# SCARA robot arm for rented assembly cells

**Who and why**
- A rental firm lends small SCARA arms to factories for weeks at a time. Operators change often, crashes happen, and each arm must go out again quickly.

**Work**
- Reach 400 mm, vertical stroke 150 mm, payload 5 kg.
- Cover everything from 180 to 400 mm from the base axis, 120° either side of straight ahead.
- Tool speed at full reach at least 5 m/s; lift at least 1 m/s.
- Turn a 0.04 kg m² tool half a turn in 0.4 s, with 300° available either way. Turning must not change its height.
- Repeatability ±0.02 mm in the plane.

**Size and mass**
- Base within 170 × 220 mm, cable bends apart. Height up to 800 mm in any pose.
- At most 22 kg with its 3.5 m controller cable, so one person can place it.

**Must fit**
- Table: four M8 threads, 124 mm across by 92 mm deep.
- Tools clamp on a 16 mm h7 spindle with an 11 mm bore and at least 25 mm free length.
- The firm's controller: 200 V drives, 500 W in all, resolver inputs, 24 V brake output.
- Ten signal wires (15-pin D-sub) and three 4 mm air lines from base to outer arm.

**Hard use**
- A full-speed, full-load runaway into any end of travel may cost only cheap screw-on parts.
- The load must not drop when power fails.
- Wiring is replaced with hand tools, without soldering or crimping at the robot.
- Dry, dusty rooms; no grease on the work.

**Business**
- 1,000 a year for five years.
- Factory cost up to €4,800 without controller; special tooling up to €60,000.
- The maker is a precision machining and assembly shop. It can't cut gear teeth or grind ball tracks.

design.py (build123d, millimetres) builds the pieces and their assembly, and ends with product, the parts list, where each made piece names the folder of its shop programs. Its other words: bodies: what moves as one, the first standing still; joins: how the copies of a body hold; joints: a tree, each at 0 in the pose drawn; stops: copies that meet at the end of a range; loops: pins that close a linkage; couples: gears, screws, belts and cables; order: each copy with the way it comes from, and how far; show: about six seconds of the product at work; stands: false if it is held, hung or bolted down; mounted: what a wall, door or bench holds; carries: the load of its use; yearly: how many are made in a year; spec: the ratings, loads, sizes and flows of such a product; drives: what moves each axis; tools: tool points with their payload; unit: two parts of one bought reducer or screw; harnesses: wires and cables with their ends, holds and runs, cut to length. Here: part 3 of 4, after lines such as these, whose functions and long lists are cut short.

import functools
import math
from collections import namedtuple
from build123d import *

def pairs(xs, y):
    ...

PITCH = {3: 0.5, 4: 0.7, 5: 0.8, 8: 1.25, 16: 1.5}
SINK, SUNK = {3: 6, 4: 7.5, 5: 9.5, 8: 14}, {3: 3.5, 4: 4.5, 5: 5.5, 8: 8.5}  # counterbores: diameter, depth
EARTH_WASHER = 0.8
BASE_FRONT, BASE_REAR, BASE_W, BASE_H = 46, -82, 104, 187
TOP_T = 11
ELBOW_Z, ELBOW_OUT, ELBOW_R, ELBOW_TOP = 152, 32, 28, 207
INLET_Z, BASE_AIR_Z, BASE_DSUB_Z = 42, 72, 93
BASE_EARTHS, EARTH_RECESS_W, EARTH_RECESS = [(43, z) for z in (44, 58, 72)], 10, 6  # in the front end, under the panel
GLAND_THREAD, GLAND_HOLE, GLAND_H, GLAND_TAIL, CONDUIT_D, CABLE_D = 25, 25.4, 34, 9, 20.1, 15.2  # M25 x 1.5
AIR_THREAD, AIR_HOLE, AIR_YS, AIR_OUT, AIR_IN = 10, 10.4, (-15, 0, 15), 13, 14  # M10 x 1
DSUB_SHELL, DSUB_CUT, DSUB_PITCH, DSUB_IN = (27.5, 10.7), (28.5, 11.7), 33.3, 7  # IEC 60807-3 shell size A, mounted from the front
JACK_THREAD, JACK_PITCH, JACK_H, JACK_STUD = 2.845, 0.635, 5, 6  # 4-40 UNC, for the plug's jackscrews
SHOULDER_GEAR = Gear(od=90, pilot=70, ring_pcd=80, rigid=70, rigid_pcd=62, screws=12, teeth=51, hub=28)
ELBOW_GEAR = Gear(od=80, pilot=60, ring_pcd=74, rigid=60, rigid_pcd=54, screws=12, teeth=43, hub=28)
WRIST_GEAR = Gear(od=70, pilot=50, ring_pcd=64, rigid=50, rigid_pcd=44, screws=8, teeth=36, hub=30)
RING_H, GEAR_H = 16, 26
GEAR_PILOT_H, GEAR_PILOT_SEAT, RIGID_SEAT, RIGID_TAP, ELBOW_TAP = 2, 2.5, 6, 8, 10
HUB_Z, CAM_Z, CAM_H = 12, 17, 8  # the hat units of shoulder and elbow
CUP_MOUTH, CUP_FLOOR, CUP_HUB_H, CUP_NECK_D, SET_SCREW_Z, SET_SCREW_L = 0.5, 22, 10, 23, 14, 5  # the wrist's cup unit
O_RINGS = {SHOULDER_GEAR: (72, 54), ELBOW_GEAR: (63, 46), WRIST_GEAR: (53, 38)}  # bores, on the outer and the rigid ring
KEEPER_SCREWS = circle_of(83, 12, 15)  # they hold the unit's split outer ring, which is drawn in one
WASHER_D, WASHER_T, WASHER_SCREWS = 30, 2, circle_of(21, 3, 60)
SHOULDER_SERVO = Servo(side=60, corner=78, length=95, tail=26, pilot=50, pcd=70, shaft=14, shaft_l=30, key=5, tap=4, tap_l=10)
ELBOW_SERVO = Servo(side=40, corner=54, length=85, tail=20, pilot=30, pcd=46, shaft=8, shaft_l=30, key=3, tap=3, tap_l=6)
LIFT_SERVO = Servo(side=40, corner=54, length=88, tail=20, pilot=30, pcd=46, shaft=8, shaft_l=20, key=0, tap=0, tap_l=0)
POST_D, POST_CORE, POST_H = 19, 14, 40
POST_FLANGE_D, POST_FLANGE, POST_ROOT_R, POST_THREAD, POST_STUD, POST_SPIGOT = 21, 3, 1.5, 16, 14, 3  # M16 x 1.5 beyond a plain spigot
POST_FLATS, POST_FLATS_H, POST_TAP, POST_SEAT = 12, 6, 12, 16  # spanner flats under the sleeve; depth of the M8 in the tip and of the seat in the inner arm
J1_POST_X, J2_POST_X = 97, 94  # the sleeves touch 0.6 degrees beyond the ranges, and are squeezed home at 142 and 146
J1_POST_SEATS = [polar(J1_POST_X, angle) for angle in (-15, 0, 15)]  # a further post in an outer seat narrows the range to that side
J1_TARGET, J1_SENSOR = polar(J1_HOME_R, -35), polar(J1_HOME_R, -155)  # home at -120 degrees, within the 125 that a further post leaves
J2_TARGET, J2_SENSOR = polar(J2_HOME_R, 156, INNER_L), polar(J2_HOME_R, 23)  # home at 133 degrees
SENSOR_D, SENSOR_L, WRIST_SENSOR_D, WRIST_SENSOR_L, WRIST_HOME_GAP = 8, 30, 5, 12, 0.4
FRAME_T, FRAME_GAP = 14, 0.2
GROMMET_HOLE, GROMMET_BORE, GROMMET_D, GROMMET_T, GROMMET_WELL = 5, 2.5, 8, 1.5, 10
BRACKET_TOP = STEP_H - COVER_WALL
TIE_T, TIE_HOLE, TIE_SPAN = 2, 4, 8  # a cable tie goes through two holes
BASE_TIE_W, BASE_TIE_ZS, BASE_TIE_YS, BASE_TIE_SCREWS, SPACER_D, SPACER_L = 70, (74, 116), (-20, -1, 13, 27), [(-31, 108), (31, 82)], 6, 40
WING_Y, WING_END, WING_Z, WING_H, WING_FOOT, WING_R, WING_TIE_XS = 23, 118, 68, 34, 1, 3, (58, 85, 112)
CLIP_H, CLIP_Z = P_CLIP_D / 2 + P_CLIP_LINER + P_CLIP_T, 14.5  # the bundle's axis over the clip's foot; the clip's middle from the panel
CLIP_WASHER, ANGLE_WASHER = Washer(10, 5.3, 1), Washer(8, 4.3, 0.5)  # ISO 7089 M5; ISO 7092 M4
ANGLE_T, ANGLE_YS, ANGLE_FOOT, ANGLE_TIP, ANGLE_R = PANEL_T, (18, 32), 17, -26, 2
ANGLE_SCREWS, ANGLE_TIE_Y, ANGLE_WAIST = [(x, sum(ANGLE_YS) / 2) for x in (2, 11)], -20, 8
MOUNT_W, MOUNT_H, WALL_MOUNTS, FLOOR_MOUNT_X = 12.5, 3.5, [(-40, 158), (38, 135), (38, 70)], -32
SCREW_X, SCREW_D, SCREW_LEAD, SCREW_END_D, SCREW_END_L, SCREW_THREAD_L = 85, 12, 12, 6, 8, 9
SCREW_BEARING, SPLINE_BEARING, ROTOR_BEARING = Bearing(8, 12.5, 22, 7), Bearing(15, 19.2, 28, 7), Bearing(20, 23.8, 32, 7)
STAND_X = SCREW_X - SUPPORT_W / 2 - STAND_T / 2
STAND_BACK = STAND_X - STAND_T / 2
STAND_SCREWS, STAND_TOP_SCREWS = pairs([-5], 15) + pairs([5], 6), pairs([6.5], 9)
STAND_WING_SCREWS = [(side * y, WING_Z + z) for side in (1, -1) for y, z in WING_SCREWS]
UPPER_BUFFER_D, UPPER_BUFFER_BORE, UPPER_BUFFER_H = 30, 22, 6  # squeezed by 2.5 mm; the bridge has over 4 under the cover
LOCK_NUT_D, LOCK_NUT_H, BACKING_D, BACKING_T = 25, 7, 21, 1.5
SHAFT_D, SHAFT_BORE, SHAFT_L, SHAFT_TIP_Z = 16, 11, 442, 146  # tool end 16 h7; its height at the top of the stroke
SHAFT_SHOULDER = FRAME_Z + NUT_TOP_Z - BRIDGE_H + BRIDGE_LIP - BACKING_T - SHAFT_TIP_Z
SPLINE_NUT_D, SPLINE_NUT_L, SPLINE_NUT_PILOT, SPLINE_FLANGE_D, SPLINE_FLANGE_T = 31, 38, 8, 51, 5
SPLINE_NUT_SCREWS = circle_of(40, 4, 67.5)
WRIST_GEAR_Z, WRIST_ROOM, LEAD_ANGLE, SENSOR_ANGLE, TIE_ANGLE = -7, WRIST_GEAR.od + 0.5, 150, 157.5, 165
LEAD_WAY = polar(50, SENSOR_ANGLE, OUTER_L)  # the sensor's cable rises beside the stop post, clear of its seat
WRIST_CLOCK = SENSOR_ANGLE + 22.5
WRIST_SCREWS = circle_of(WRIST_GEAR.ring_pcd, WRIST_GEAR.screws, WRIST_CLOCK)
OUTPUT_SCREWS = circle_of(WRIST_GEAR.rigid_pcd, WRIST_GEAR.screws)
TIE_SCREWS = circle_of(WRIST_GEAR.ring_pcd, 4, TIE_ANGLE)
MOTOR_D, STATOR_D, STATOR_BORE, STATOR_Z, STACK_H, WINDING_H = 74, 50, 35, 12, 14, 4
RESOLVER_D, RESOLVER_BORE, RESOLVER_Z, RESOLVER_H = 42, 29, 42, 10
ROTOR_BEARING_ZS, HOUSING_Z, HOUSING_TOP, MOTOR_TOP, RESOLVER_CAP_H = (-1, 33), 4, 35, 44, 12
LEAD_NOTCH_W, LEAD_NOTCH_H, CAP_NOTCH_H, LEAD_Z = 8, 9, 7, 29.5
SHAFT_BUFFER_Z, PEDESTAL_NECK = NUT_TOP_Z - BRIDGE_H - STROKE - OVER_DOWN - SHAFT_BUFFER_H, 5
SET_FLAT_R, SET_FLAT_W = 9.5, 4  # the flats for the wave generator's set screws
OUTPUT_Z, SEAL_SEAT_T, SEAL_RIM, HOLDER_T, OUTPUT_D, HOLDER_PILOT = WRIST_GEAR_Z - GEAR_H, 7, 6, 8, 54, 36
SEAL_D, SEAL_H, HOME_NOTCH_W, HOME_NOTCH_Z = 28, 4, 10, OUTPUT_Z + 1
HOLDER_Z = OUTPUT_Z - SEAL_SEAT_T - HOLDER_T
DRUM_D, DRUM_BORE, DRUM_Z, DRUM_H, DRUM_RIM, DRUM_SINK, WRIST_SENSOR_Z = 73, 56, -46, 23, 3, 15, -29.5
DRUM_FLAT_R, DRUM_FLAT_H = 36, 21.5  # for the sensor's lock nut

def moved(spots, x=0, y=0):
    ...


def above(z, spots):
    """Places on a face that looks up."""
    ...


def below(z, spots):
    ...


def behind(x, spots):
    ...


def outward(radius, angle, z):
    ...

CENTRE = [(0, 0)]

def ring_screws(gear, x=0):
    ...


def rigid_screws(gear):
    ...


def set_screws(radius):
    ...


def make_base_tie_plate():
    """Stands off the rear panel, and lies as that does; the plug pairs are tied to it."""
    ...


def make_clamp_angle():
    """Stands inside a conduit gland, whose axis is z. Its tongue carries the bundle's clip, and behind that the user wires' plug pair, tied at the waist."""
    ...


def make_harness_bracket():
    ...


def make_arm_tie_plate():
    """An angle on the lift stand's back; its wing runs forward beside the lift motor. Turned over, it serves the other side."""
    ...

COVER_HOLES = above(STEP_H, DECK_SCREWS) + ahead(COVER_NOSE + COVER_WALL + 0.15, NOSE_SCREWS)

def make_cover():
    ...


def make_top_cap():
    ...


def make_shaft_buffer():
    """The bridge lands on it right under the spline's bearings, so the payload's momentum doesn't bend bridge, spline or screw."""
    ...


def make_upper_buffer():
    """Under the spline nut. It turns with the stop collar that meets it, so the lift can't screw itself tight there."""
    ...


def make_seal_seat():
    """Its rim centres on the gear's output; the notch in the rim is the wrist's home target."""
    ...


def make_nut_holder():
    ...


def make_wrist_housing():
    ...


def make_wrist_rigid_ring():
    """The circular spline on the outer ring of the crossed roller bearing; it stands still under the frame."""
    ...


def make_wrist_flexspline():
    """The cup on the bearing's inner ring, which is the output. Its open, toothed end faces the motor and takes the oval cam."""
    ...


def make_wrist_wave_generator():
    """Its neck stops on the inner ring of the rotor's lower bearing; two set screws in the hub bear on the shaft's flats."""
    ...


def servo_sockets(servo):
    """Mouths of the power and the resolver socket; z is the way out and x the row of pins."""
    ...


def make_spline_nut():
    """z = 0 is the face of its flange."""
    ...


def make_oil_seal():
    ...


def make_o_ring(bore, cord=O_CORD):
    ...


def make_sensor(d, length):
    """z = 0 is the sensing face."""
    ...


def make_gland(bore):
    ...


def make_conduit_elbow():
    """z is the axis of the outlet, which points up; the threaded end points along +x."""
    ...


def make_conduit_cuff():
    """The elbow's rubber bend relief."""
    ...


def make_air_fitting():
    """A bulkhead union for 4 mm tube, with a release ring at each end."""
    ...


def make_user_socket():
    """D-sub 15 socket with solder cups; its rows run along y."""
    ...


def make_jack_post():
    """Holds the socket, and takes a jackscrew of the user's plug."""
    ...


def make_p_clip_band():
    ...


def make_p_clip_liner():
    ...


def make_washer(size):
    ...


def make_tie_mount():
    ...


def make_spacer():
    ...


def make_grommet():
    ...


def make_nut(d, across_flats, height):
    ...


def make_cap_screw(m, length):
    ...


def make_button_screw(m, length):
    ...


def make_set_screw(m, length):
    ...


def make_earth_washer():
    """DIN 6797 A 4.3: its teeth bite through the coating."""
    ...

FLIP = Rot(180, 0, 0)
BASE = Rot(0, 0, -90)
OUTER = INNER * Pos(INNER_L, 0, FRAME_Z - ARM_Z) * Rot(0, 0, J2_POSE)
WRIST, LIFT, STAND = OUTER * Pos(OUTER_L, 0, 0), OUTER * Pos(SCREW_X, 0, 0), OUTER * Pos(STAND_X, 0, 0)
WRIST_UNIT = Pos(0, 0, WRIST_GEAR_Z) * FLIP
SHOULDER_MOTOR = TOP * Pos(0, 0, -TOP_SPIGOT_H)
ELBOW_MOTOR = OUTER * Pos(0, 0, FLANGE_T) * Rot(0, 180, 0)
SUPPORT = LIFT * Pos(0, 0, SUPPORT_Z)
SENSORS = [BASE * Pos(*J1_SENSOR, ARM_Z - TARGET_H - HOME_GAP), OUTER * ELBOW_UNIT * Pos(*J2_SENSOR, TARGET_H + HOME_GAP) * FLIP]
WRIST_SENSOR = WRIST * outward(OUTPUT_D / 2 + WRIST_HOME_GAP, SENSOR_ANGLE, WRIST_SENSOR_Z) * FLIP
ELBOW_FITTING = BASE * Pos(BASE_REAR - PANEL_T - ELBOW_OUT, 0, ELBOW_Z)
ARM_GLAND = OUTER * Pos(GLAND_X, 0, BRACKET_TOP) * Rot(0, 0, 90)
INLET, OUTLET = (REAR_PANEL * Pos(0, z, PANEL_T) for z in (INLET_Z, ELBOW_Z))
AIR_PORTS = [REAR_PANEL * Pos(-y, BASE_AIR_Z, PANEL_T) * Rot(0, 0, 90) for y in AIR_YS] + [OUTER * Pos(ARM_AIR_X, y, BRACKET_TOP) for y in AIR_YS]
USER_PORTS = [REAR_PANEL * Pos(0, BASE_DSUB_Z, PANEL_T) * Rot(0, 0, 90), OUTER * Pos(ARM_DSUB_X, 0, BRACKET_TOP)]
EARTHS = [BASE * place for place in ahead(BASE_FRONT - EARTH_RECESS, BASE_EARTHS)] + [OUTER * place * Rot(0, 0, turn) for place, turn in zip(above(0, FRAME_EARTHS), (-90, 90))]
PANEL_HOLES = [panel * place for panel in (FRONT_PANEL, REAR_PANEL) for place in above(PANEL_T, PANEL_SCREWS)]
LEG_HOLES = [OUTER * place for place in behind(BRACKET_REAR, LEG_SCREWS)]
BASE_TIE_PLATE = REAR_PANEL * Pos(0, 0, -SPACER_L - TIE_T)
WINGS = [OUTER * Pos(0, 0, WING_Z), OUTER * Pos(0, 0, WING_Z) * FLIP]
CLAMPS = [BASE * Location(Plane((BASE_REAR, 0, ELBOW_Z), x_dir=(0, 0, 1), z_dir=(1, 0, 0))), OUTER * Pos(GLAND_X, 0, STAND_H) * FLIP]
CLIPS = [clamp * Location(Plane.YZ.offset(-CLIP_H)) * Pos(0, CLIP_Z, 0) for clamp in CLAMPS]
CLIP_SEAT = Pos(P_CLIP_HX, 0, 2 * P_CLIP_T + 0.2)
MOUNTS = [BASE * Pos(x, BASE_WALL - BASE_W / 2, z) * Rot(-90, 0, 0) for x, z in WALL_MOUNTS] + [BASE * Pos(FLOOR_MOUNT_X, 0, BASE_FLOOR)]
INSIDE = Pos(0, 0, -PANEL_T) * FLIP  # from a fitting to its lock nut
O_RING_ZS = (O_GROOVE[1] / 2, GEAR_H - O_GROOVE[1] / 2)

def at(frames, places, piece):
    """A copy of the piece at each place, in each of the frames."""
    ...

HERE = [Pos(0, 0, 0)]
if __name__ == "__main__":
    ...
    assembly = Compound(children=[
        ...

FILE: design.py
        WRIST * Pos(0, 0, SHAFT_BUFFER_Z) * make_shaft_buffer(),  # Shaft buffer-1
        WRIST * Rot(0, 0, WRIST_CLOCK) * WRIST_UNIT * make_wrist_rigid_ring(),  # Wrist rigid ring-1
        WRIST * WRIST_UNIT * make_wrist_flexspline(),  # Wrist flexspline-1
        WRIST * WRIST_UNIT * make_wrist_wave_generator(),  # Wrist wave generator-1
        *at([WRIST * WRIST_UNIT], set_screws(SET_FLAT_R + SET_SCREW_L), make_set_screw(3, SET_SCREW_L)),  # Generator set screw
        WRIST * WRIST_UNIT * Pos(0, 0, O_RING_ZS[0]) * make_o_ring(O_RINGS[WRIST_GEAR][0]),  # Wrist frame O ring-1
        WRIST * WRIST_UNIT * Pos(0, 0, O_RING_ZS[1]) * make_o_ring(O_RINGS[WRIST_GEAR][1]),  # Wrist output O ring-1
        WRIST * make_wrist_housing(),  # Wrist housing-1
        *at([WRIST], below(DRUM_Z + DRUM_SINK, WRIST_SCREWS), make_cap_screw(3, 30)),  # Wrist gear screw
        WRIST_SENSOR * make_sensor(WRIST_SENSOR_D, WRIST_SENSOR_L),  # Wrist sensor-1
        WRIST * outward(DRUM_FLAT_R, SENSOR_ANGLE, WRIST_SENSOR_Z) * make_nut(WRIST_SENSOR_D, 7, 2.5),  # Wrist sensor nut-1
        WRIST * make_seal_seat(),  # Seal seat-1
        WRIST * Pos(0, 0, OUTPUT_Z - SEAL_H) * make_oil_seal(),  # Oil seal-1
        WRIST * make_nut_holder(),  # Nut holder-1
        *at([WRIST], below(HOLDER_Z + SUNK[3], OUTPUT_SCREWS), make_cap_screw(3, 16)),  # Holder screw
        WRIST * Pos(0, 0, HOLDER_Z) * make_spline_nut(),  # Spline nut-1
        *at([WRIST], below(HOLDER_Z - SPLINE_FLANGE_T, SPLINE_NUT_SCREWS), make_cap_screw(4, 12)),  # Spline nut screw
        WRIST * Pos(0, 0, HOLDER_Z - SPLINE_NUT_L - UPPER_BUFFER_H) * make_upper_buffer(),  # Upper buffer-1

        OUTER * make_harness_bracket(),  # Harness bracket-1
        *at([OUTER], above(BRACKET_TOP, moved(STAND_TOP_SCREWS, STAND_X)), make_button_screw(3, 8)),  # Bracket screw
        ARM_GLAND * make_gland(CONDUIT_D),  # Conduit gland-1
        ELBOW_FITTING * make_conduit_elbow(),  # Conduit elbow-1
        ELBOW_FITTING * make_conduit_cuff(),  # Conduit cuff-1
        INLET * make_gland(CABLE_D),  # Cable gland-1
        *at([INLET, OUTLET, ARM_GLAND], [INSIDE], make_nut(GLAND_THREAD, 30, 5)),  # Gland nut
        *at(AIR_PORTS, HERE, make_air_fitting()),  # Air fitting
        *at(AIR_PORTS, [INSIDE], make_nut(AIR_THREAD, 12, 3)),  # Air fitting nut
        *at(USER_PORTS, HERE, make_user_socket()),  # User socket
        *at(USER_PORTS, above(1, pairs([0], DSUB_PITCH / 2)), make_jack_post()),  # Jack post
        *at(EARTHS + PANEL_HOLES + LEG_HOLES, HERE, make_earth_washer()),  # Earth lock washer
        *at(EARTHS, [Pos(0, 0, EARTH_WASHER)], make_button_screw(4, 8)),  # Earth screw
        BASE_TIE_PLATE * make_base_tie_plate(),  # Base tie plate-1
        *at([BASE_TIE_PLATE], above(TIE_T, BASE_TIE_SCREWS), make_spacer()),  # Spacer
        *at([BASE_TIE_PLATE], below(0, BASE_TIE_SCREWS), make_cap_screw(3, 45)),  # Spacer screw
        *at(MOUNTS, HERE, make_tie_mount()),  # Tie mount
        *at(WINGS, HERE, make_arm_tie_plate()),  # Arm tie plate
        *at([OUTER], behind(STAND_BACK - TIE_T, STAND_WING_SCREWS), make_button_screw(3, 8)),  # Tie plate screw
        *at(CLAMPS, HERE, make_clamp_angle()),  # Clamp angle
        *at(CLAMPS, above(ANGLE_T, ANGLE_SCREWS), make_washer(ANGLE_WASHER)),  # Angle washer
        *at(CLAMPS, above(ANGLE_T + ANGLE_WASHER.thickness, ANGLE_SCREWS), make_button_screw(4, 6)),  # Angle screw
        *at(CLIPS, HERE, make_p_clip_band()),  # Clip band
        *at(CLIPS, HERE, make_p_clip_liner()),  # Clip liner
        *at(CLIPS, [CLIP_SEAT], make_washer(CLIP_WASHER)),  # Clip washer
        *at(CLIPS, [CLIP_SEAT * Pos(0, 0, CLIP_WASHER.thickness)], make_cap_screw(5, 6)),  # Clip screw
        OUTER * Pos(*LEAD_WAY, -FRAME_T) * make_grommet(),  # Grommet-1
        OUTER * make_cover(),  # Cover-1
        WRIST * make_top_cap(),  # Top cap-1
        *at([OUTER], COVER_HOLES[:-1], make_button_screw(3, 6)),  # Cover screw
        OUTER * COVER_HOLES[-1] * make_button_screw(3, 8),  # Nose screw-1
    ])


# ================================================================ Product
def point(frame, x=0, y=0, z=0):
    return [round(v, 3) for v in (frame * Pos(x, y, z)).position]


def way(frame, x=0, y=0, z=0):
    return [round(v, 6) for v in (frame * Pos(x, y, z)).position - frame.position]


def one(*names):
    return [f"{name}-1" for name in names]


def some(name, last, first=1):
    return [f"{name}-{k}" for k in range(first, last + 1)]


def rings(name, k):
    return [f"{name} bearing inner ring-{k}", f"{name} bearing outer ring-{k}"]


def threads(places, d, depth, pitch=None, male=False):
    return [{"male": male, "d": d, "pitch": pitch or PITCH[d], "from": point(p), "to": point(p, z=-depth)} for p in places]


def unit(name, material, finish, grams, tapping=()):
    return {"bought": name, "material": material, "finish": finish, "grams": grams, **({"threads": tapping} if tapping else {})}


def put(copies, direction=None, travel=60):
    return {"put": copies, **({"from": direction, "travel": travel} if direction else {})}

def group(name, *steps):
    return {"group": name, "steps": list(steps)}


def stop_steps(k):
    return [put([f"Stop {name}-{k}"], BELOW) for name in ("post", "sleeve", "washer", "screw")]


def clamp_steps(k):
    inward, onto = way(CLAMPS[k - 1], z=1), way(CLIPS[k - 1], z=1)
    return [put([f"Clamp angle-{k}"], inward, 30), *[put(some(f"Angle {name}", 2 * k, 2 * k - 1), inward, 30) for name in ("washer", "screw")],
            put([f"Clip band-{k}", f"Clip liner-{k}"], onto), put([f"Clip washer-{k}"], way(CLIPS[k - 1], 1), 20), put([f"Clip screw-{k}"], onto)]


ABOVE, BELOW = [0, 0, 1], [0, 0, -1]
BASE_AHEAD, BASE_BEHIND, ARM_AHEAD, ARM_BEHIND = way(BASE, 1), way(BASE, -1), way(OUTER, 1), way(OUTER, -1)
ALUMINIUM, SHEET, PLATE, TURNING_STEEL = "aluminium 6061-T6", "steel DC01", "mild steel S235", "free-cutting steel 11SMnPb30"
SILVER, GREY, BLACK = "#d9dadc paint", "#9b9d9b paint", "black anodised"
MADE = {  # materials
    "Foot plate": (PLATE, GREY), "Base": ("aluminium 6063-T6", GREY), "Top plate": (ALUMINIUM, GREY), "Front panel": (SHEET, GREY), "Rear panel": (SHEET, GREY),
    "Inner arm": (ALUMINIUM, SILVER), "Access cap": (SHEET, SILVER), "Generator washer": (SHEET, "blackened steel"), "Elbow washer": (SHEET, "blackened steel"),
    "Stop post": ("alloy steel 42CrMo4", "blackened steel"), "Stop sleeve": ("TPU", "black rubber"), "Home target": (TURNING_STEEL, "zinc steel"),
    "Outer frame": (ALUMINIUM, BLACK), "Elbow flange": (ALUMINIUM, "aluminium"), "Harness bracket": (SHEET, SILVER),
    "Lift stand": (PLATE, "zinc steel"), "Screw support": (TURNING_STEEL, "blackened steel"), "Bearing cap": (SHEET, "zinc steel"),
    "Lift buffer": ("TPU", "#e0d56a plastic"), "Upper buffer": ("TPU", "black rubber"), "Bridge": (ALUMINIUM, "aluminium"),
    "Bearing retainer": ("structural steel S355", "zinc steel"), "Stop collar": (TURNING_STEEL, "nickel"),
    "Lower seat": (ALUMINIUM, "aluminium"), "Motor housing": (ALUMINIUM, "aluminium"), "Upper seat": (ALUMINIUM, "aluminium"),
    "Resolver cap": (ALUMINIUM, "aluminium"), "Hollow shaft": ("steel C45", "bright steel"), "Wrist housing": (ALUMINIUM, BLACK),
    "Seal seat": (TURNING_STEEL, "blackened steel"), "Nut holder": (ALUMINIUM, BLACK), "Cover": ("ABS", SILVER), "Top cap": ("ABS", SILVER),
    "Base tie plate": (SHEET, "zinc steel"), "Arm tie plate": (SHEET, "zinc steel"), "Clamp angle": (SHEET, "zinc steel"), "Shaft buffer": ("TPU", "#e0d56a plastic"),
}
FINE_THREADS = {
    "Top plate": {"threads": threads(above(TOP_T, [J1_SENSOR]), SENSOR_D, TOP_T, 1)},
    "Outer frame": {"threads": threads(above(0, [J2_SENSOR]), SENSOR_D, FRAME_T, 1) + threads(above(0, [(J2_POST_X, 0)]), POST_THREAD, FRAME_T - POST_SPIGOT)},
    "Inner arm": {"threads": threads(below(POST_SPIGOT, J1_POST_SEATS), POST_THREAD, POST_SEAT - POST_SPIGOT)},
    "Stop post": {"threads": threads(above(POST_H + POST_STUD, CENTRE), POST_THREAD, POST_STUD - POST_SPIGOT, male=True)},
    "Wrist housing": {"threads": threads([outward(DRUM_FLAT_R, SENSOR_ANGLE, WRIST_SENSOR_Z)], WRIST_SENSOR_D, DRUM_FLAT_R - DRUM_BORE / 2, 0.5)},
}
PLATED = [f"{name} screw" for name in ("Top plate", "Panel", "Shoulder bearing", "Access cap", "Stop", "Target", "Elbow gear", "Collar", "Spline nut", "Bracket", "Earth", "Cover", "Nose")]
STANDARD = {  # bearing cap and retainer bear on the outer rings alone: their screws are tightened crosswise to 0.4 N m, with threadlocker
    "Foot screw": "ISO4762 M8x20", "Top plate screw": "ISO4762 M5x20", "Dowel": "ISO2338 4x10", "Panel screw": "ISO7380 M4x10", "Motor screw": "ISO4762 M4x12",
    "Shoulder bearing screw": "ISO4762 M3x10", "Shoulder gear screw": "ISO4762 M3x16", "Generator screw": "ISO4762 M3x8", "Shaft end screw": "ISO4762 M4x10",
    "Inner arm screw": "ISO4762 M4x35", "Access cap screw": "ISO7380 M3x6", "Stop screw": "ISO4762 M8x12", "Target screw": "ISO4762 M4x16",
    "Sensor nut": "ISO4035 M8x1", "Elbow gear screw": "ISO4762 M3x25", "Outer frame screw": "ISO4762 M3x10", "Elbow flange screw": "ISO4762 M4x16",
    "Stand screw": "ISO4762 M5x20", "Support screw": "ISO4762 M4x25", "Bearing cap screw": "ISO10642 M3x8", "Tie plate screw": "ISO7380 M3x8", "Clip screw": "ISO4762 M5x6",  # the clip's screw stands in sheet, and is tightened to 2 N m
    "Elbow shaft screw": "ISO4762 M3x6", "Ball nut screw": "ISO4762 M4x16", "Retainer screw": "ISO7380 M3x8", "Collar screw": "ISO4762 M4x12",
    "Tie screw": "ISO4762 M4x50", "Resolver cap screw": "ISO4762 M3x16", "Generator set screw": "ISO4026 M3x5", "Wrist gear screw": "ISO4762 M3x30",
    "Holder screw": "ISO4762 M3x16", "Spline nut screw": "ISO4762 M4x12", "Bracket screw": "ISO7380 M3x8", "Spacer screw": "ISO4762 M3x45",
    "Earth screw": "ISO7380 M4x8", "Cover screw": "ISO7380 M3x6", "Nose screw": "ISO7380 M3x8", "Angle screw": "ISO7380 M4x6", "Clip washer": "ISO7089 M5",
    "Shoulder arm O ring": "ORING 72x1", "Shoulder plate O ring": "ORING 54x1", "Elbow arm O ring": "ORING 63x1", "Elbow frame O ring": "ORING 46x1",
    "Shoulder pilot O ring": "ORING 50x1", "Elbow flange O ring": "ORING 36x1", "Elbow pilot O ring": "ORING 30x1", "Access cap O ring": "ORING 43x1.5",
    "Wrist frame O ring": "ORING 53x1", "Wrist output O ring": "ORING 38x1",
    "Rotor bearing inner ring": "BEARING 6804", "Rotor bearing outer ring": "BEARING 6804",
}
J1_MOTOR = "AC servo motor 200 V 200 W, 60 mm flange, 0.64 N m, 1.9 N m peak, 5000 rpm, with resolver and shaft seal"
J2_MOTOR = "AC servo motor 200 V 150 W, 40 mm flange, 0.48 N m, 1.4 N m peak, 6000 rpm, with resolver and shaft seal"
J3_MOTOR = "AC servo motor 200 V 50 W, 40 mm flange, 0.16 N m, 0.48 N m peak, 6000 rpm, with resolver and 24 V spring brake of 0.32 N m"
J4_MOTOR = "frameless servo motor 50 x 14, bore 26, 200 V 100 W, 0.32 N m, 0.96 N m peak, 6000 rpm"
J1_GEAR = "strain wave reducer, hat unit 20 with crossed roller bearing and Oldham hub, 50 to 1, 33 N m, 73 N m peak"
J2_GEAR = "strain wave reducer, hat unit 17 with crossed roller bearing and Oldham hub, 50 to 1, 21 N m, 44 N m peak"
J4_GEAR = "strain wave reducer, hollow cup unit with crossed roller bearing, bore 20, 30 to 1, 6.8 N m, 9 N m peak"
J3_SCREW, J4_SPLINE, J4_RESOLVER = "ball screw and nut 12 x 12, ends machined", "ball spline 16, hollow, with flanged nut, ends machined", "frameless resolver 42 x 10, bore 20"
J3_BEARING = "angular contact ball bearing 708 A, 8 x 22 x 7, one of a matched pair, back to back, preloaded when clamped"
J4_BEARING = "angular contact ball bearing 7902 A, 15 x 28 x 7, one of a matched pair, back to back, preloaded when clamped"
ELBOW_GLAND = "conduit gland M25x1.5, 90 degree elbow, with bend relief"
BUNDLE_CLIP = "P-clip 16 mm, band 12 wide, rubber-lined steel, M5"
GLAND_MALE = dict(d=GLAND_THREAD, depth=GLAND_TAIL, pitch=1.5, male=True)
UNITS = {
    "Shoulder motor": unit(J1_MOTOR, "aluminium", "black paint", 800),
    "Shoulder motor rotor": unit(J1_MOTOR, "steel", "bright steel", 300, threads(above(SHOULDER_SERVO.shaft_l, CENTRE), SHOULDER_SERVO.tap, SHOULDER_SERVO.tap_l)),
    "Elbow motor": unit(J2_MOTOR, "aluminium", "black paint", 500),
    "Elbow motor rotor": unit(J2_MOTOR, "steel", "bright steel", 130, threads(above(ELBOW_SERVO.shaft_l, CENTRE), ELBOW_SERVO.tap, ELBOW_SERVO.tap_l)),
    "Lift motor": unit(J3_MOTOR, "aluminium", "black paint", 480),
    "Lift motor rotor": unit(J3_MOTOR, "steel", "bright steel", 120),
    "Wrist stator": unit(J4_MOTOR, "laminated silicon steel", "copper", 115),
    "Wrist rotor": unit(J4_MOTOR, "steel ring with neodymium magnets", "nickel", 49),
    "Resolver stator": unit(J4_RESOLVER, "laminated silicon steel", "copper", 50),
    "Resolver rotor": unit(J4_RESOLVER, "laminated silicon steel", "steel", 24),
    "Shoulder flexspline": unit(J1_GEAR, "alloy steel", "blackened steel", 350, threads(below(0, ring_screws(SHOULDER_GEAR)), 4, RING_H) + threads(above(RING_H, KEEPER_SCREWS), 3, 12)),
    "Shoulder rigid ring": unit(J1_GEAR, "alloy steel", "blackened steel", 320, threads(above(GEAR_H, rigid_screws(SHOULDER_GEAR)), 3, RIGID_TAP)),
    "Shoulder wave generator": unit(J1_GEAR, "alloy steel", "bright steel", 140, threads(below(HUB_Z, WASHER_SCREWS), 3, 8)),
    "Elbow flexspline": unit(J2_GEAR, "alloy steel", "blackened steel", 290),
    "Elbow rigid ring": unit(J2_GEAR, "alloy steel", "blackened steel", 220, threads(above(GEAR_H, rigid_screws(ELBOW_GEAR)), 3, RIGID_TAP)),
    "Elbow wave generator": unit(J2_GEAR, "alloy steel", "bright steel", 100, threads(below(HUB_Z, WASHER_SCREWS), 3, 8)),
    "Wrist rigid ring": unit(J4_GEAR, "alloy steel", "blackened steel", 285),
    "Wrist flexspline": unit(J4_GEAR, "alloy steel", "blackened steel", 150, threads(above(GEAR_H, rigid_screws(WRIST_GEAR)), 3, RIGID_TAP)),
    "Wrist wave generator": unit(J4_GEAR, "alloy steel", "bright steel", 70, threads(set_screws(WRIST_GEAR.hub / 2), 3, 5)),
    "Lift bearing inner ring": unit(J3_BEARING, "bearing steel", "steel", 4), "Lift bearing outer ring": unit(J3_BEARING, "bearing steel", "steel", 8),
    "Spline bearing inner ring": unit(J4_BEARING, "bearing steel", "steel", 6), "Spline bearing outer ring": unit(J4_BEARING, "bearing steel", "steel", 10),
    "Ball screw": unit(J3_SCREW, "bearing steel", "bright steel", 190, threads(above(-2 * SCREW_BEARING.width + 1, CENTRE), 8, SCREW_THREAD_L + 1, 1, True)),
    "Ball nut": unit(J3_SCREW, "bearing steel", "grey steel", 115),
    "Coupling": unit("slit clamp coupling 19 x 23, bores 8 and 6, 1 N m", "stainless steel", "steel", 40),
    "Spline shaft": unit(J4_SPLINE, "bearing steel", "chrome", 360, threads(above(SHAFT_L, CENTRE), SPLINE_BEARING.bore, SHAFT_L - SHAFT_SHOULDER - BACKING_T - 2 * SPLINE_BEARING.width, 1, True)),
    "Spline nut": unit(J4_SPLINE, "bearing steel", "blackened steel", 260),
    "Spline lock nut": unit("slotted bearing lock nut M15x1, 25 x 7, self-locking", "steel", "blackened steel", 14, threads(above(LOCK_NUT_H, CENTRE), SPLINE_BEARING.bore, LOCK_NUT_H, 1)),
    "Lift lock nut": unit("self-locking hex nut M8x1, DIN 985", "steel", "zinc steel", 5, threads(above(8, CENTRE), 8, 8, 1)),
    "Backing washer": unit("support washer DIN 988 S 15 x 21 x 1.5, hardened", "spring steel", "bright steel", 2),
    "Wave washer": {**unit("wave spring washer for a 32 mm bearing seat, 3 mm free, 80 N at 1.5 mm", "spring steel", "blackened steel", 0.6), "flexible": True},
    "Oil seal": unit("rotary shaft seal 20 x 28 x 4, NBR", "rubber NBR", "black rubber", 3),
    "Home sensor": unit("inductive proximity sensor M8x1 x 30, range 2 mm, 24 V, with lead", "stainless steel", "nickel", 10, threads(HERE, SENSOR_D, SENSOR_L, 1, True)),
    "Wrist sensor": unit("inductive proximity sensor M5x0.5 x 12, range 0.8 mm, 24 V, with lead", "stainless steel", "nickel", 1.5, threads(HERE, WRIST_SENSOR_D, WRIST_SENSOR_L, 0.5, True)),
    "Wrist sensor nut": unit("hex lock nut M5x0.5, 7 across flats", "steel", "blackened steel", 0.5, threads(above(2.5, CENTRE), WRIST_SENSOR_D, 2.5, 0.5)),
    "Conduit gland": unit("conduit gland M25x1.5, straight, swivelling", "PA6", "black plastic", 28, threads(HERE, **GLAND_MALE)),  # its collet turns with the conduit
    "Conduit elbow": unit(ELBOW_GLAND, "PA6", "black plastic", 45, threads([Pos(ELBOW_OUT, 0, 0) * Rot(0, -90, 0)], **GLAND_MALE)),
    "Conduit cuff": unit(ELBOW_GLAND, "rubber CR", "black rubber", 7),
    "Cable gland": unit("cable gland M25x1.5", "PA6", "black plastic", 28, threads(HERE, **GLAND_MALE)),
    "Gland nut": unit("hex lock nut M25x1.5", "PA6", "black plastic", 3, threads(above(5, CENTRE), GLAND_THREAD, 5, 1.5)),
    "Air fitting": unit("push-in bulkhead union M10x1 for 4 mm tube", "brass", "black plastic", 11, threads(HERE, AIR_THREAD, AIR_IN - 3, 1, True)),
    "Air fitting nut": unit("hex lock nut M10x1, 12 across flats", "brass", "nickel", 1, threads(above(3, CENTRE), AIR_THREAD, 3, 1)),
    "Earth lock washer": unit("toothed lock washer DIN 6797 A, for M4", "spring steel", "zinc steel", 0.2),
    "User socket": unit("D-sub 15 panel socket with solder cups", "steel", "nickel", 9),
    "Jack post": unit("D-sub hex jack post, 4-40 UNC female, M3 x 6 stud", "brass", "nickel", 1, threads(HERE, 3, JACK_STUD, male=True) + threads(above(JACK_H, CENTRE), JACK_THREAD, JACK_H - 1, JACK_PITCH)),
    "Spacer": unit("aluminium round spacer M3 x 40, plain, outside 6", "aluminium", "aluminium", 2.2),
    "Tie mount": unit("self-adhesive cable tie mount 12.5 x 12.5", "PA6", "white plastic", 0.3),
    "Clip band": unit(BUNDLE_CLIP, "zinc steel", "zinc steel", 6.8), "Clip liner": {**unit(BUNDLE_CLIP, "rubber", "black rubber", 1.7), "flexible": True},
    "Stop washer": unit("small plain washer ISO 7092, 8.4 x 15 x 1.6", "steel", "zinc steel", 1.5), "Angle washer": unit("small plain washer ISO 7092, 4.3 x 8 x 0.5", "steel", "zinc steel", 0.14),
    "Grommet": {**unit("rubber grommet for a 5 mm hole, 5 x 2.5, 1.5 mm panel", "rubber", "black rubber", 0.19), "flexible": True},
}

# ---- Wiring. Fuses, drives, 24 V supply, backup batteries and the two-channel stop circuit sit in the separate controller; the arm holds no board.
# Rails: four three-phase drive outputs, 200 V; 24 V, 0.4 A, for brake and sensors; resolver excitation, 7 V, 0.05 A each; protective earth.
# J1 motor 1.6 A (4.8 peak), its resolver and its home sensor: drive 1, by the controller cable to the base.
# J2 motor 1.3 A (3.9 peak), J3 motor 0.6 A (1.8), J4 motor 0.9 A (2.7), their resolvers and the J2 and J4 home sensors: drives 2 to 4, on through the conduit.
# J3 brake 0.3 A: the controller's brake output, in the J3 power plug. A stop cuts the drives and this output, and the springs close the brake.
# Earth reaches the base, the outer frame, all four motors and the wrist motor's housing, one wire to a lug and one lug to a screw; toothed washers bond panels and bracket.
# The phases run in screened 600 V cables of their own, whose screens are earthed at both ends: at the controller, and at the J1 motor or the outer frame.
# Each resolver and each home sensor has a screened cable. Its screen has a contact of its own in the base's plugs, and is earthed at the controller only.
# Ten user wires in a screened 600 V cable and three air tubes run from the rear panel to the cover's step; pin 15 of both user sockets is the earthed screen.
# The machine harness is one spare part with its conduit, gland, elbow and cuff, which go on at the bench before the housings do. On the robot its plugs pass
# only a panel's hole and the lock nut, one by one; each user socket has its own short lead and plug. Nothing is pinned or soldered there.
# A clip inside each gland grips the whole bundle, so all twist stays between the two clips.
# Bracket and rear panel are wired, and the plug pairs joined and tied, before the panel goes on the base; J1 and the base's earth are connected from the front.
def plug(copy, frame, servo, k, kind, **more):
    mouth = frame * servo_sockets(servo)[k]
    return {"on": copy, "by": kind, "at": point(mouth), "out": way(mouth, z=1), "row": way(mouth, 1), "keyed": "by length and a numbered sleeve", **more}


def lead(copy, place, by="lead", **more):
    return {"on": copy, "by": by, "at": point(place), "out": way(place, z=1), "row": way(place, y=1), **more}


def lug(screw, place, **more):
    """A ring terminal under a screw's head; its wire leaves along -y."""
    return {"on": screw, "by": "ring M4", "at": point(place), "out": way(place, y=-1), "row": way(place, z=1), **more}


def earth(k):
    return lug(f"Earth screw-{k}", EARTHS[k - 1] * Pos(0, 0, EARTH_WASHER), after=f"Earth screw-{k}")


def hold(frame, place, along, **by):
    return {"at": point(frame, *place), "along": way(frame, *along), **by}


def wing_tie(side, column, row, along=1, **more):
    """A tie on the left (1) or right (-1) tie plate of the outer arm."""
    place = (WING_TIE_XS[column], side * WING_LANE, WING_Z + row * TIE_SPAN)
    return hold(OUTER, place, (along, 0, 0), tie=f"Arm tie plate-{1 if side > 0 else 2}", **more)


def base_tie(name, row, along):
    return hold(BASE, (BASE_LANE, -BASE_PAIRS[name][0], BASE_TIE_ZS[row]), (0, 0, along), tie="Base tie plate-1", after=REAR_TIED)


def mount_tie(k, d, along, **more):
    return {"at": point(MOUNTS[k - 1], z=MOUNT_H + d / 2), "along": way(BASE, *along), "tie": f"Tie mount-{k}", **more}


def bundle_clip(k, along):
    return hold(CLAMPS[k - 1], (0, 0, CLIP_Z), (0, 0, along), by=f"Clip liner-{k}", after=f"Clip screw-{k}")


def led(frame, *places):
    return [point(frame, *place) for place in places]


def arch(along, z):
    """A point of the conduit, in the upright plane through its two glands."""
    start, end = (Vector(p.position.X, p.position.Y) for p in (ELBOW_FITTING, ARM_GLAND))
    return [round(v, 1) for v in start + (end - start).normalized() * along + Vector(0, 0, z)]


CONDUIT_ARCH = [(4, 280), (18, 360), (42, 440), (70, 515), (100, 572), (140, 613), (190, 632), (246, 633), (304, 612), (347, 569), (377, 515)]
PHASES = (("U", "red"), ("V", "white"), ("W", "black"))
MOTOR_AMPS = {"J1": 1.6, "J2": 1.3, "J3": 0.6, "J4": 0.9}
RESOLVER_CORES = (("R1", "white"), ("R2", "green"), ("S1", "red"), ("S3", "black"), ("S2", "yellow"), ("S4", "blue"), ("SCREEN", "grey"))
SENSOR_CORES = (("24V", "brown"), ("0V", "blue"), ("HOME", "black"), ("HOME_SCREEN", "grey"))
USER_CORES, EARTHED_SCREEN, USER_SCREEN_PIN = [(f"USER_{k}", "grey", 1) for k in range(1, 11)], [("PE", "green-yellow", 0)], 15
ARM_AXES, EARTH_WIRE, MOTOR_EARTH = ("J2", "J3", "J4"), "0.75 mm2 PTFE flex green-yellow", "AWG22 PTFE flex green-yellow"
FEED_CORE, ARM_CORE, USER_WIRE, BRAKE_WIRE = "0.34 mm2 600 V PTFE flex", "0.25 mm2 600 V PTFE flex", "0.2 mm2 600 V PTFE flex", "AWG24 600 V PTFE flex"
BRAKE = [("BRAKE_24V", "yellow", 0.3), ("BRAKE_0V", "blue", 0.3)]
RESOLVER_CABLE, HOME_CABLE = ("3x2x0.05 screened robot cable", 3.4), ("3x0.08 screened robot cable", 3.5)  # kind, diameter
ARM_CABLE, USER_CABLE = ("9x0.25 screened PTFE robot cable 600 V", 5.9), ("10x0.2 screened PTFE robot cable 600 V", 5.8)
J1_FEED, ARM_FEED = ("3x0.34 screened PTFE robot cable 600 V", 4.4), ("9x0.34 screened PTFE robot cable 600 V", 6.3)
ARM_WIRED, REAR_WIRED, REAR_TIED = "@bracket", "Clip screw-1", "Spacer screw-1"  # the bracket is on the arm; the loose rear panel, before and after its tie plate goes on
PAIR_T, USER_PAIR_T, SENSOR_CABLE_D = 7.2, 5.4, GROMMET_BORE
WING_LANE, BASE_LANE = WING_Y + TIE_T + PAIR_T / 2, BASE_REAR + SPACER_L + TIE_T + PAIR_T / 2  # the plug pairs lie flat on the tie plates
USER_LANE, J1_HOME = -CLIP_H - ANGLE_T - USER_PAIR_T / 2, (38, -32, 102)
BASE_PAIRS = dict(zip(("arm_power", "J4_signal", "J3_signal", "J2_signal"), zip(BASE_TIE_YS, ("Micro-Fit 2x6", "DF11 2x6", "DF11 2x5", "DF11 2x6"))))  # lane, plug
SIGNAL_BRANCHES = {"J4_signal": (56, 53), "J3_signal": (56, 55), "J2_signal": (62, 69)}  # their lengths from below and from above
ARM_PAIRS = {  # side, row, plug, the lead beyond
    "J4_power": (1, 1, "Micro-Fit 2x2", "Wrist motor lead"), "J4_home": (1, 0, "DF11 2x2", "J4 sensor lead"), "J2_home": (1, -1, "DF11 2x2", "J2 sensor lead"),
    "J4_resolver": (-1, 1, "Micro-Fit 2x4", "Wrist resolver lead"),
}
INLINE = {  # plug pairs, each held on both sides: body, frame, place, the way toward the controller, the row of pins, plug, the harness on that side and the one beyond
    **{name: ("base", BASE, (BASE_LANE, -y, sum(BASE_TIE_ZS) / 2), (0, 0, -1), (0, 1, 0), kind, "Controller cable", "Machine harness") for name, (y, kind) in BASE_PAIRS.items()},
    **{name: ("outer arm", OUTER, (WING_TIE_XS[1], side * WING_LANE, WING_Z + row * TIE_SPAN), (-1, 0, 0), (0, 0, 1), kind, "Machine harness", far) for name, (side, row, kind, far) in ARM_PAIRS.items()},
    **{f"user_{k}": (body, CLAMPS[k - 1], (USER_LANE, 0, CLIP_Z), (0, 1, 0), (0, 0, 1), "DF11 2x7", "Machine harness", f"User lead {k}") for k, body in enumerate(("base", "outer arm"), 1)},
    "J1_home": ("base", BASE, J1_HOME, (0, 0, -1), (1, 0, 0), "DF11 2x2", "Controller cable", "J1 sensor lead"),
}


def inline(name, feeds=False, **more):
    """Half of a plug pair; the half that feeds lies on the controller's side."""
    body, frame, place, out, row, kind, near, far = INLINE[name]
    return {name: {"by": kind, "mates": f"{far if feeds else near}.{name}", "at": point(frame, *place), "out": way(frame, *[v if feeds else -v for v in out]),
                   "row": way(frame, *row), "body": body, "keyed": "by its tied place and a numbered sleeve", **more}}


def phases(*axes):
    """A circuit is a list of (net, colour, amps)."""
    return [(f"{axis}_{phase}", colour, MOTOR_AMPS[axis]) for axis in axes for phase, colour in PHASES]


def sensing(axis):
    return [(f"{axis}_{net}", colour, 0.02) for net, colour in SENSOR_CORES]


def resolving(axis):
    return [(f"{axis}_{net}", colour, 0.05) for net, colour in RESOLVER_CORES]


def wires(size, circuit, near, far, near_pin=1, far_pin=1):
    return [[net, f"{near}.{near_pin + k}", f"{far}.{far_pin + k}", f"{size} {colour}", amps] for k, (net, colour, amps) in enumerate(circuit)]


def cable(size, circuit, near, far, near_pin=1, far_pin=1):
    cores = [[net, str(near_pin + k), str(far_pin + k), colour, amps] for k, (net, colour, amps) in enumerate(circuit)]
    return {"kind": size[0], "d": size[1], "from": near, "to": far, "cores": cores}


def home_tail(axis):
    """The cores beyond the place where a home cable's jacket and screen are cut back."""
    return wires("AWG28 PTFE flex", sensing(axis)[:-1], f"{axis}_strip", f"{axis}_home")


def pigtail(name, plug_name, start, after, holds, via, threaded=False, **conductors):
    """The lead that a unit comes with, ending in its plug."""
    return {"name": name, "after": after, "ends": {"unit": start, **inline(plug_name, fitted_in_place=threaded)}, "holds": holds, "runs": [["unit", *via, plug_name]], **conductors}


def sensor_lead(axis, copy, place, length, after, holds, via):
    cores = cable(("3x0.08 robot cable", SENSOR_CABLE_D), sensing(axis)[:-1], "unit", f"{axis}_home")
    return pigtail(f"{axis} sensor lead", f"{axis}_home", lead(copy, place * Pos(0, 0, -length) * FLIP, "mould"), after, holds, via, True, cables=[cores])


def user_lead(k, via):
    """Soldered to its socket at the bench; its plug passes the socket's cut-out."""
    cups = lead(f"User socket-{k}", USER_PORTS[k - 1] * Pos(0, 0, -DSUB_IN) * FLIP, "solder", pitch=1.4)
    tie = hold(CLAMPS[k - 1], (USER_LANE, ANGLE_TIE_Y, CLIP_Z), (0, 1, 0), tie=f"Clamp angle-{k}", after=f"Clip screw-{k}")
    conductors = wires(USER_WIRE, USER_CORES, "unit", f"user_{k}") + wires(USER_WIRE, EARTHED_SCREEN, "unit", f"user_{k}", USER_SCREEN_PIN, len(USER_CORES) + 1)
    return pigtail(f"User lead {k}", f"user_{k}", cups, f"User socket-{k}", {"tie": tie}, [*via, "tie", 16], wires=conductors)


def front_tie(name):
    side, row = ARM_PAIRS[name][:2]
    return {"tie": wing_tie(side, -1, row, -1, after="@lift")}


ARM_POWER = phases(*ARM_AXES) + EARTHED_SCREEN
CONTROLLER_CABLE = {  # 3.5 m of screened cables in one jacket, with plugs for the controller; drawn as a short sleeved end
    "name": "Controller cable", "after": REAR_TIED,
    "ends": {
        "controller": {"by": "open", "at": point(BASE, -215, 50, 8), "out": way(BASE, 0.7, -0.7), "pitch": 0.2},
        "J1_power": plug("Shoulder motor-1", SHOULDER_MOTOR, SHOULDER_SERVO, 0, "Micro-Fit 2x3", after="@rear panel", fitted_in_place=True),
        "J1_resolver": plug("Shoulder motor-1", SHOULDER_MOTOR, SHOULDER_SERVO, 1, "Micro-Fit 2x4", after="@rear panel", fitted_in_place=True),
        **{f"earth_{k}": earth(k) for k in (1, 2, 3)}, **inline("J1_home", feeds=True, after="@rear panel"),
        **{name: inline(name, feeds=True, fitted_in_place=True)[name] for name in BASE_PAIRS},  # on the bench, once the gland is on the cable
        "feed_strip": hold(BASE, (-55, -3, INLET_Z + 3), (1, -0.3, 0.3), by="strip"), "J1_strip": hold(BASE, (*J1_HOME[:2], J1_HOME[2] - 20), (0, 0, 1), by="strip"),
    },
    "holds": {
        "inlet": hold(INLET, (0, 0, GLAND_H - 4), (0, 0, -1), by="Cable gland-1"), "low": hold(BASE, (-75, 0, INLET_Z), (1, 0, 0)),
        "floor": mount_tie(4, 8.5, (1, 0, 0), after="@rear panel"), "wall": mount_tie(3, HOME_CABLE[1], (0, 0, 1), after="@rear panel"),
        **{f"{name}_tie": base_tie(name, 0, 1) for name in BASE_PAIRS},
    },
    "runs": [
        {"via": ["controller", 130, *led(BASE, (-170, 14, 24)), "inlet"], "cover": "sleeve"},
        ["inlet", 40, "low", 46, "floor", 106, *led(BASE, (24, -22, 38)), "wall", 12, "J1_strip", 16, "J1_home"],
        ["low", 20.6, "feed_strip", 47, "arm_power_tie", 13.2, "arm_power"],
        *[["low", length, f"{name}_tie", 17, name] for name, (length, _) in SIGNAL_BRANCHES.items()],
        ["floor", 61, "J1_power"], ["floor", 64, "J1_resolver"],
        *[["floor", 89 + 7 * k, *led(BASE, (30, 12, z - 10)), f"earth_{k}"] for k, (_, z) in enumerate(BASE_EARTHS, 1)],
    ],
    "wires": [
        ["PE", "controller.15", "earth_1.1", EARTH_WIRE], ["PE", "earth_2.1", "arm_power.12", EARTH_WIRE], ["PE", "earth_3.1", "J1_power.5", MOTOR_EARTH],
        *wires(BRAKE_WIRE, BRAKE, "controller", "J3_signal", 16, 9), *wires(FEED_CORE, ARM_POWER, "feed_strip", "arm_power"), *home_tail("J1"),
    ],
    "cables": [
        cable(J1_FEED, phases("J1") + EARTHED_SCREEN, "controller", "J1_power"), cable(ARM_FEED, ARM_POWER, "controller", "feed_strip", 5),
        cable(HOME_CABLE, sensing("J1"), "controller", "J1_strip", 18), *[cable(HOME_CABLE, sensing(axis), "controller", f"{axis}_signal", pin, 8) for axis, pin in (("J2", 22), ("J4", 26))],
        cable(RESOLVER_CABLE, resolving("J1"), "controller", "J1_resolver", 30), *[cable(RESOLVER_CABLE, resolving(axis), "controller", f"{axis}_signal", 37 + 7 * k) for k, axis in enumerate(ARM_AXES)],
    ],
}
MACHINE_HARNESS = {
    "name": "Machine harness", "after": "Conduit gland-1",
    "ends": {
        **{name: inline(name, after=REAR_TIED, fitted_in_place=True)[name] for name in BASE_PAIRS},  # on the bench, once gland, conduit, cuff and elbow are on the cables
        **inline("user_1", feeds=True, after=REAR_WIRED, fitted_in_place=True), **inline("user_2", feeds=True, after="Clip screw-2"),
        **{name: inline(name, feeds=True, after=ARM_WIRED)[name] for name in ARM_PAIRS},
        "J2_power": plug("Elbow motor-1", ELBOW_MOTOR, ELBOW_SERVO, 0, "Micro-Fit 2x2", after=ARM_WIRED),
        "J2_resolver": plug("Elbow motor-1", ELBOW_MOTOR, ELBOW_SERVO, 1, "Micro-Fit 2x4", after=ARM_WIRED),
        "J3_power": plug("Lift motor-1", SUPPORT, LIFT_SERVO, 0, "Micro-Fit 2x3", after=ARM_WIRED),
        "J3_resolver": plug("Lift motor-1", SUPPORT, LIFT_SERVO, 1, "Micro-Fit 2x4", after=ARM_WIRED),
        "frame_earth": earth(4), "splice": hold(OUTER, (35, -2, 56), (0, -0.3, -1), by="splice", body="outer arm"),
        "power_strip": hold(OUTER, (28, 2, 94), (0.3, 0.15, -1), by="strip", body="outer arm"),
        "base_strip": hold(CLAMPS[0], (-2, -2, CLIP_Z + 21), (-0.25, -0.25, 1), by="strip"),
        **{f"{axis}_strip": hold(OUTER, (WING_TIE_XS[0] + 11, *INLINE[f"{axis}_home"][2][1:]), (1, 0, 0), by="strip", body="outer arm") for axis in ("J2", "J4")},
        **{f"user_strip_{k}": hold(CLAMPS[k - 1], (-2, 2, CLIP_Z + 21), (-0.25, 0.25, 1), by="strip", body=INLINE[f"user_{k}"][0]) for k in (1, 2)},
        **{f"air_{k}": lead(f"Air fitting-{k}", port * Pos(0, 0, -AIR_IN) * FLIP, "fitting", after=REAR_WIRED if k <= len(AIR_YS) else "Clip screw-2") for k, port in enumerate(AIR_PORTS, 1)},
    },
    "holds": {
        **{f"{name}_tie": base_tie(name, 1, -1) for name in BASE_PAIRS},
        "base_clip": bundle_clip(1, -1),
        "elbow": hold(ELBOW_FITTING, (0, 0, ELBOW_TOP - ELBOW_Z - 4), (0, 0, 1), by="Conduit elbow-1"),
        "gland": hold(ARM_GLAND, (0, 0, GLAND_H - 4), (0, 0, -1), by="Conduit gland-1"),
        "arm_clip": bundle_clip(2, 1),
        **{f"{name}_tie": wing_tie(side, 0, row, after=ARM_WIRED) for name, (side, row, *_) in ARM_PAIRS.items()},
    },
    "runs": [
        ["base_clip", 21.2, "base_strip", 45, "arm_power_tie", 13.2, "arm_power"],
        *[["base_clip", length, f"{name}_tie", 17, name] for name, (_, length) in SIGNAL_BRANCHES.items()],
        *[[clip, 21.2, f"user_strip_{k}", 70, *led(CLAMPS[k - 1], (-7, 13, 43), (-14, 24, 28)), f"user_{k}"] for k, clip in enumerate(("base_clip", "arm_clip"), 1)],
        *[["base_clip", 110, *led(BASE, (-47, 0.4 * y, 130), (-50, y, 90)), f"air_{k}"] for k, y in enumerate(AIR_YS, 1)],
        ["base_clip", 90, *led(ELBOW_FITTING, (ELBOW_R, 0, 0), (9, 0, 9), (0, 0, ELBOW_R)), "elbow"],
        {"via": ["elbow", 810, *[arch(*p) for p in CONDUIT_ARCH], "gland"], "cover": "sleeve 19"},  # a smooth tube, half full
        ["gland", 47.5, "arm_clip", 33, "power_strip", 57, *led(OUTER, (36, 25, 79)), "J4_power_tie", 19, "J4_power"],
        ["power_strip", 75, *led(OUTER, (22, 21, 68)), "J2_power"],
        ["power_strip", 41, "splice", 80, *led(OUTER, (40, -26, 14)), "frame_earth"],
        ["J4_power_tie", 55, *led(OUTER, (72, 34, 66), (80, 32, 53)), "J3_power"],
        ["arm_clip", 90, *led(OUTER, (26, 16, 96), (38, 28, 73)), "J4_home_tie", 11, "J4_strip", 12, "J4_home"],
        ["arm_clip", 100, *led(OUTER, (23, 15, 94), (36, 28, 66)), "J2_home_tie", 11, "J2_strip", 12, "J2_home"],
        ["arm_clip", 80, *led(OUTER, (28, -14, 98), (40, -27, 81)), "J4_resolver_tie", 19, "J4_resolver"],
        ["J4_resolver_tie", 50, *led(OUTER, (78, -29, 64)), "J3_resolver"],
        ["arm_clip", 100, *led(OUTER, (22, -14, 90), (8, -25, 66)), "J2_resolver"],
        *[["arm_clip", 90, *led(OUTER, (2, y / 2, 98)), f"air_{k}"] for k, y in enumerate(AIR_YS, 4)],
    ],
    "wires": [
        *wires(ARM_CORE, ARM_POWER, "arm_power", "base_strip"), *home_tail("J2"), *home_tail("J4"),
        *[wire for k, axis in enumerate(ARM_AXES) for wire in wires(ARM_CORE, phases(axis), "power_strip", f"{axis}_power", 1 + 3 * k)],
        *wires(BRAKE_WIRE, BRAKE, "J3_signal", "J3_power", 9, 5), ["PE", "arm_power.12", "splice.1", EARTH_WIRE], ["PE", "splice.1", "frame_earth.1", EARTH_WIRE],
        *[["PE", "splice.1", f"{axis}_power.4", MOTOR_EARTH] for axis in ARM_AXES],
        *[["PE", screen, "splice.1", MOTOR_EARTH] for screen in ("power_strip.10", "user_strip_2.11")],
        *[wire for k in (1, 2) for wire in wires(USER_WIRE, USER_CORES + EARTHED_SCREEN, f"user_strip_{k}", f"user_{k}")],
    ],
    "cables": [
        cable(ARM_CABLE, ARM_POWER, "base_strip", "power_strip"), cable(USER_CABLE, USER_CORES + EARTHED_SCREEN, "user_strip_1", "user_strip_2"),
        *[cable(RESOLVER_CABLE, resolving(axis), f"{axis}_signal", f"{axis}_resolver") for axis in ARM_AXES],
        *[cable(HOME_CABLE, sensing(axis), f"{axis}_signal", f"{axis}_strip", 8) for axis in ("J2", "J4")],
        *[{"kind": f"PU hose 4x2.5 {colour}", "d": 4, "from": f"air_{k}", "to": f"air_{k + 3}"} for k, colour in enumerate(("black", "red", "blue"), 1)],
    ],
}
WRIST_EARTH = {
    "name": "Wrist earth lead", "after": "Earth screw-5", "ends": {"frame": earth(5), "housing": lug("Tie screw-2", WRIST * Pos(*TIE_SCREWS[1], MOTOR_TOP) * Rot(0, 0, -90))},
    "runs": [["frame", 55, *led(OUTER, (118, -33, 24)), "housing"]], "wires": [["PE", "frame.1", "housing.1", EARTH_WIRE]],
}
HARNESSES = [
    sensor_lead("J1", "Home sensor-1", SENSORS[0], SENSOR_L, "Sensor nut-1", {"rear": mount_tie(1, SENSOR_CABLE_D, (1, 0, 0)), "front": mount_tie(2, SENSOR_CABLE_D, (0, 0, -1))},
                [31, "rear", 93, *led(BASE, (15, -33.5, 157)), "front", 29]),
    sensor_lead("J2", "Home sensor-2", SENSORS[1], SENSOR_L, "Sensor nut-2", front_tie("J2_home"), [100, *led(OUTER, (84, 35, 26), (116, 35, 36), (126, 31, 50)), "tie", 23]),
    sensor_lead("J4", "Wrist sensor-1", WRIST_SENSOR, WRIST_SENSOR_L, "Wrist sensor nut-1", {"grommet": hold(OUTER, (*LEAD_WAY, 1.5 * GROMMET_T - FRAME_T), (0, 0, 1), by="Grommet-1"), **front_tie("J4_home")},
                [24, "grommet", 105, *led(OUTER, (109, 18, 22), (112, 19, 42), (128, 26, 56)), "tie", 23]),
    pigtail("Wrist motor lead", "J4_power", lead("Wrist stator-1", WRIST * outward(STATOR_D / 2 - 1, LEAD_ANGLE, LEAD_Z), pitch=1.5), "@hollow motor", front_tie("J4_power"),
            [90, *led(OUTER, (114, 21, 32), (120, 27, 46), (133, 28, 64)), "tie", 19],
            wires=[*wires("AWG22 600 V PTFE flex", phases("J4"), "unit", "J4_power"), ["PE", "unit.4", "J4_power.4", MOTOR_EARTH]]),
    pigtail("Wrist resolver lead", "J4_resolver", lead("Resolver stator-1", WRIST * outward(RESOLVER_D / 2, -LEAD_ANGLE, MOTOR_TOP + 4), pitch=0.8), "Resolver stator-1", front_tie("J4_resolver"),
            [55, *led(OUTER, (123, -17, 52), (127, -26, 66)), "tie", 19], wires=wires("AWG28 PTFE flex", resolving("J4"), "unit", "J4_resolver")),
    user_lead(1, [75, *led(BASE, (-66, 8, 98), (-66, 30, 122))]), user_lead(2, [65, *led(OUTER, (-6, 8, 119), (0, 29, 120))]),
    WRIST_EARTH, MACHINE_HARNESS, CONTROLLER_CABLE,
]

product = {
    "name": "SCARA robot, 400 mm reach, 5 kg",
    "yearly": 1000,
    "pieces": {
        **{name: {"folder": name.lower().replace(" ", "_"), "material": material, "finish": finish, **FINE_THREADS.get(name, {})} for name, (material, finish) in MADE.items()},
        **{name: {"bought": size, **({"finish": "zinc steel"} if name in PLATED else {})} for name, size in STANDARD.items()},
        **UNITS,
    },
    "bodies": {
        "base": one("Base"),
        "shoulder rotor": one("Shoulder motor rotor", "Shoulder wave generator", "Generator washer", "Shaft end screw") + some("Generator screw", 3),

        "inner arm": one("Inner arm", "Shoulder flexspline", "Shoulder arm O ring", "Elbow flexspline", "Elbow arm O ring", "Stop post", "Stop sleeve", "Stop washer", "Stop screw")
        + some("Shoulder bearing screw", 12) + some("Inner arm screw", 12) + some("Elbow gear screw", 12) + some("Access cap", 2) + some("Access cap screw", 6)
        + some("Access cap O ring", 2) + some("Home target", 2) + some("Target screw", 2),
        "elbow rotor": one("Elbow motor rotor", "Elbow wave generator", "Elbow washer", "Elbow shaft screw") + some("Generator screw", 6, 4),
        "outer arm": one("Outer frame", "Elbow rigid ring", "Elbow frame O ring", "Elbow flange", "Elbow motor", "Lift stand", "Screw support", "Lift motor", "Bearing cap",
                         "Lift buffer", "Lower seat", "Motor housing", "Upper seat", "Wrist stator", "Resolver stator", "Resolver cap", "Wrist rigid ring", "Wrist housing",
                         "Wrist sensor", "Wrist sensor nut", "Harness bracket", "Conduit gland", "Cover", "Top cap", "Nose screw", "Wave washer",
                         "Elbow flange O ring", "Elbow pilot O ring", "Wrist frame O ring", "Shaft buffer", "Grommet")
        + ["Clamp angle-2", "Clip band-2", "Clip liner-2", "Clip washer-2", "Clip screw-2"] + some("Angle washer", 4, 3) + some("Angle screw", 4, 3)
        + ["Stop post-2", "Stop sleeve-2", "Stop washer-2", "Stop screw-2", "Home sensor-2", "Sensor nut-2", "Gland nut-3", "User socket-2"] + some("Arm tie plate", 2) + some("Tie plate screw", 4)
        + some("Earth screw", 5, 4) + some("Earth lock washer", 5, 4) + some("Earth lock washer", 15, 14) + some("Panel screw", 10, 9)
        + some("Outer frame screw", 12) + some("Elbow flange screw", 4) + some("Motor screw", 12, 5) + some("Dowel", 5, 4) + some("Stand screw", 4) + some("Support screw", 4)
        + some("Lift bearing outer ring", 2) + some("Bearing cap screw", 4) + some("Tie screw", 4) + some("Rotor bearing outer ring", 2) + some("Resolver cap screw", 3)
        + some("Wrist gear screw", 8) + some("Bracket screw", 2) + some("Air fitting", 6, 4) + some("Air fitting nut", 6, 4) + some("Jack post", 4, 3) + some("Cover screw", 4),
        "lift screw": one("Ball screw", "Lift motor rotor", "Coupling", "Lift lock nut") + some("Lift bearing inner ring", 2),
        "bridge": one("Bridge", "Ball nut", "Bearing retainer") + some("Ball nut screw", 4) + some("Retainer screw", 4) + some("Spline bearing outer ring", 2),
        "wrist rotor": one("Hollow shaft", "Wrist rotor", "Resolver rotor", "Wrist wave generator") + some("Generator set screw", 2) + some("Rotor bearing inner ring", 2),
        "wrist": one("Wrist flexspline", "Wrist output O ring", "Seal seat", "Oil seal", "Nut holder", "Spline nut", "Upper buffer") + some("Holder screw", 8) + some("Spline nut screw", 4),
        "tool shaft": one("Spline shaft", "Spline lock nut", "Stop collar", "Collar screw") + some("Spline bearing inner ring", 2) + some("Backing washer", 2),
    },
    "joins": [  # the screws of the gears, the stops and all that turns also get threadlocker, which is not listed
        *[[dowel, "Base-1", "press"] for dowel in some("Dowel", 3)], *[[dowel, "Screw support-1", "press"] for dowel in some("Dowel", 5, 4)],
        ["Wrist stator-1", "Motor housing-1", "glue"], ["Wrist rotor-1", "Hollow shaft-1", "glue"],
        ["Resolver rotor-1", "Hollow shaft-1", "glue"],
        *[[ring, "Hollow shaft-1", "press"] for ring in some("Rotor bearing inner ring", 2)],
        *[[mount, "Base-1", "glue"] for mount in some("Tie mount", 4)],
        ["Oil seal-1", "Seal seat-1", "press"], ["Coupling-1", "Lift motor rotor-1", "clamp"], ["Coupling-1", "Ball screw-1", "clamp"],
        ["Stop collar-1", "Spline shaft-1", "clamp"], ["Top cap-1", "Cover-1", "glue"],
        ["Shaft buffer-1", "Resolver cap-1", "glue"], ["Lift buffer-1", "Bearing cap-1", "glue"], ["Upper buffer-1", "Spline nut-1", "glue"],
    ],
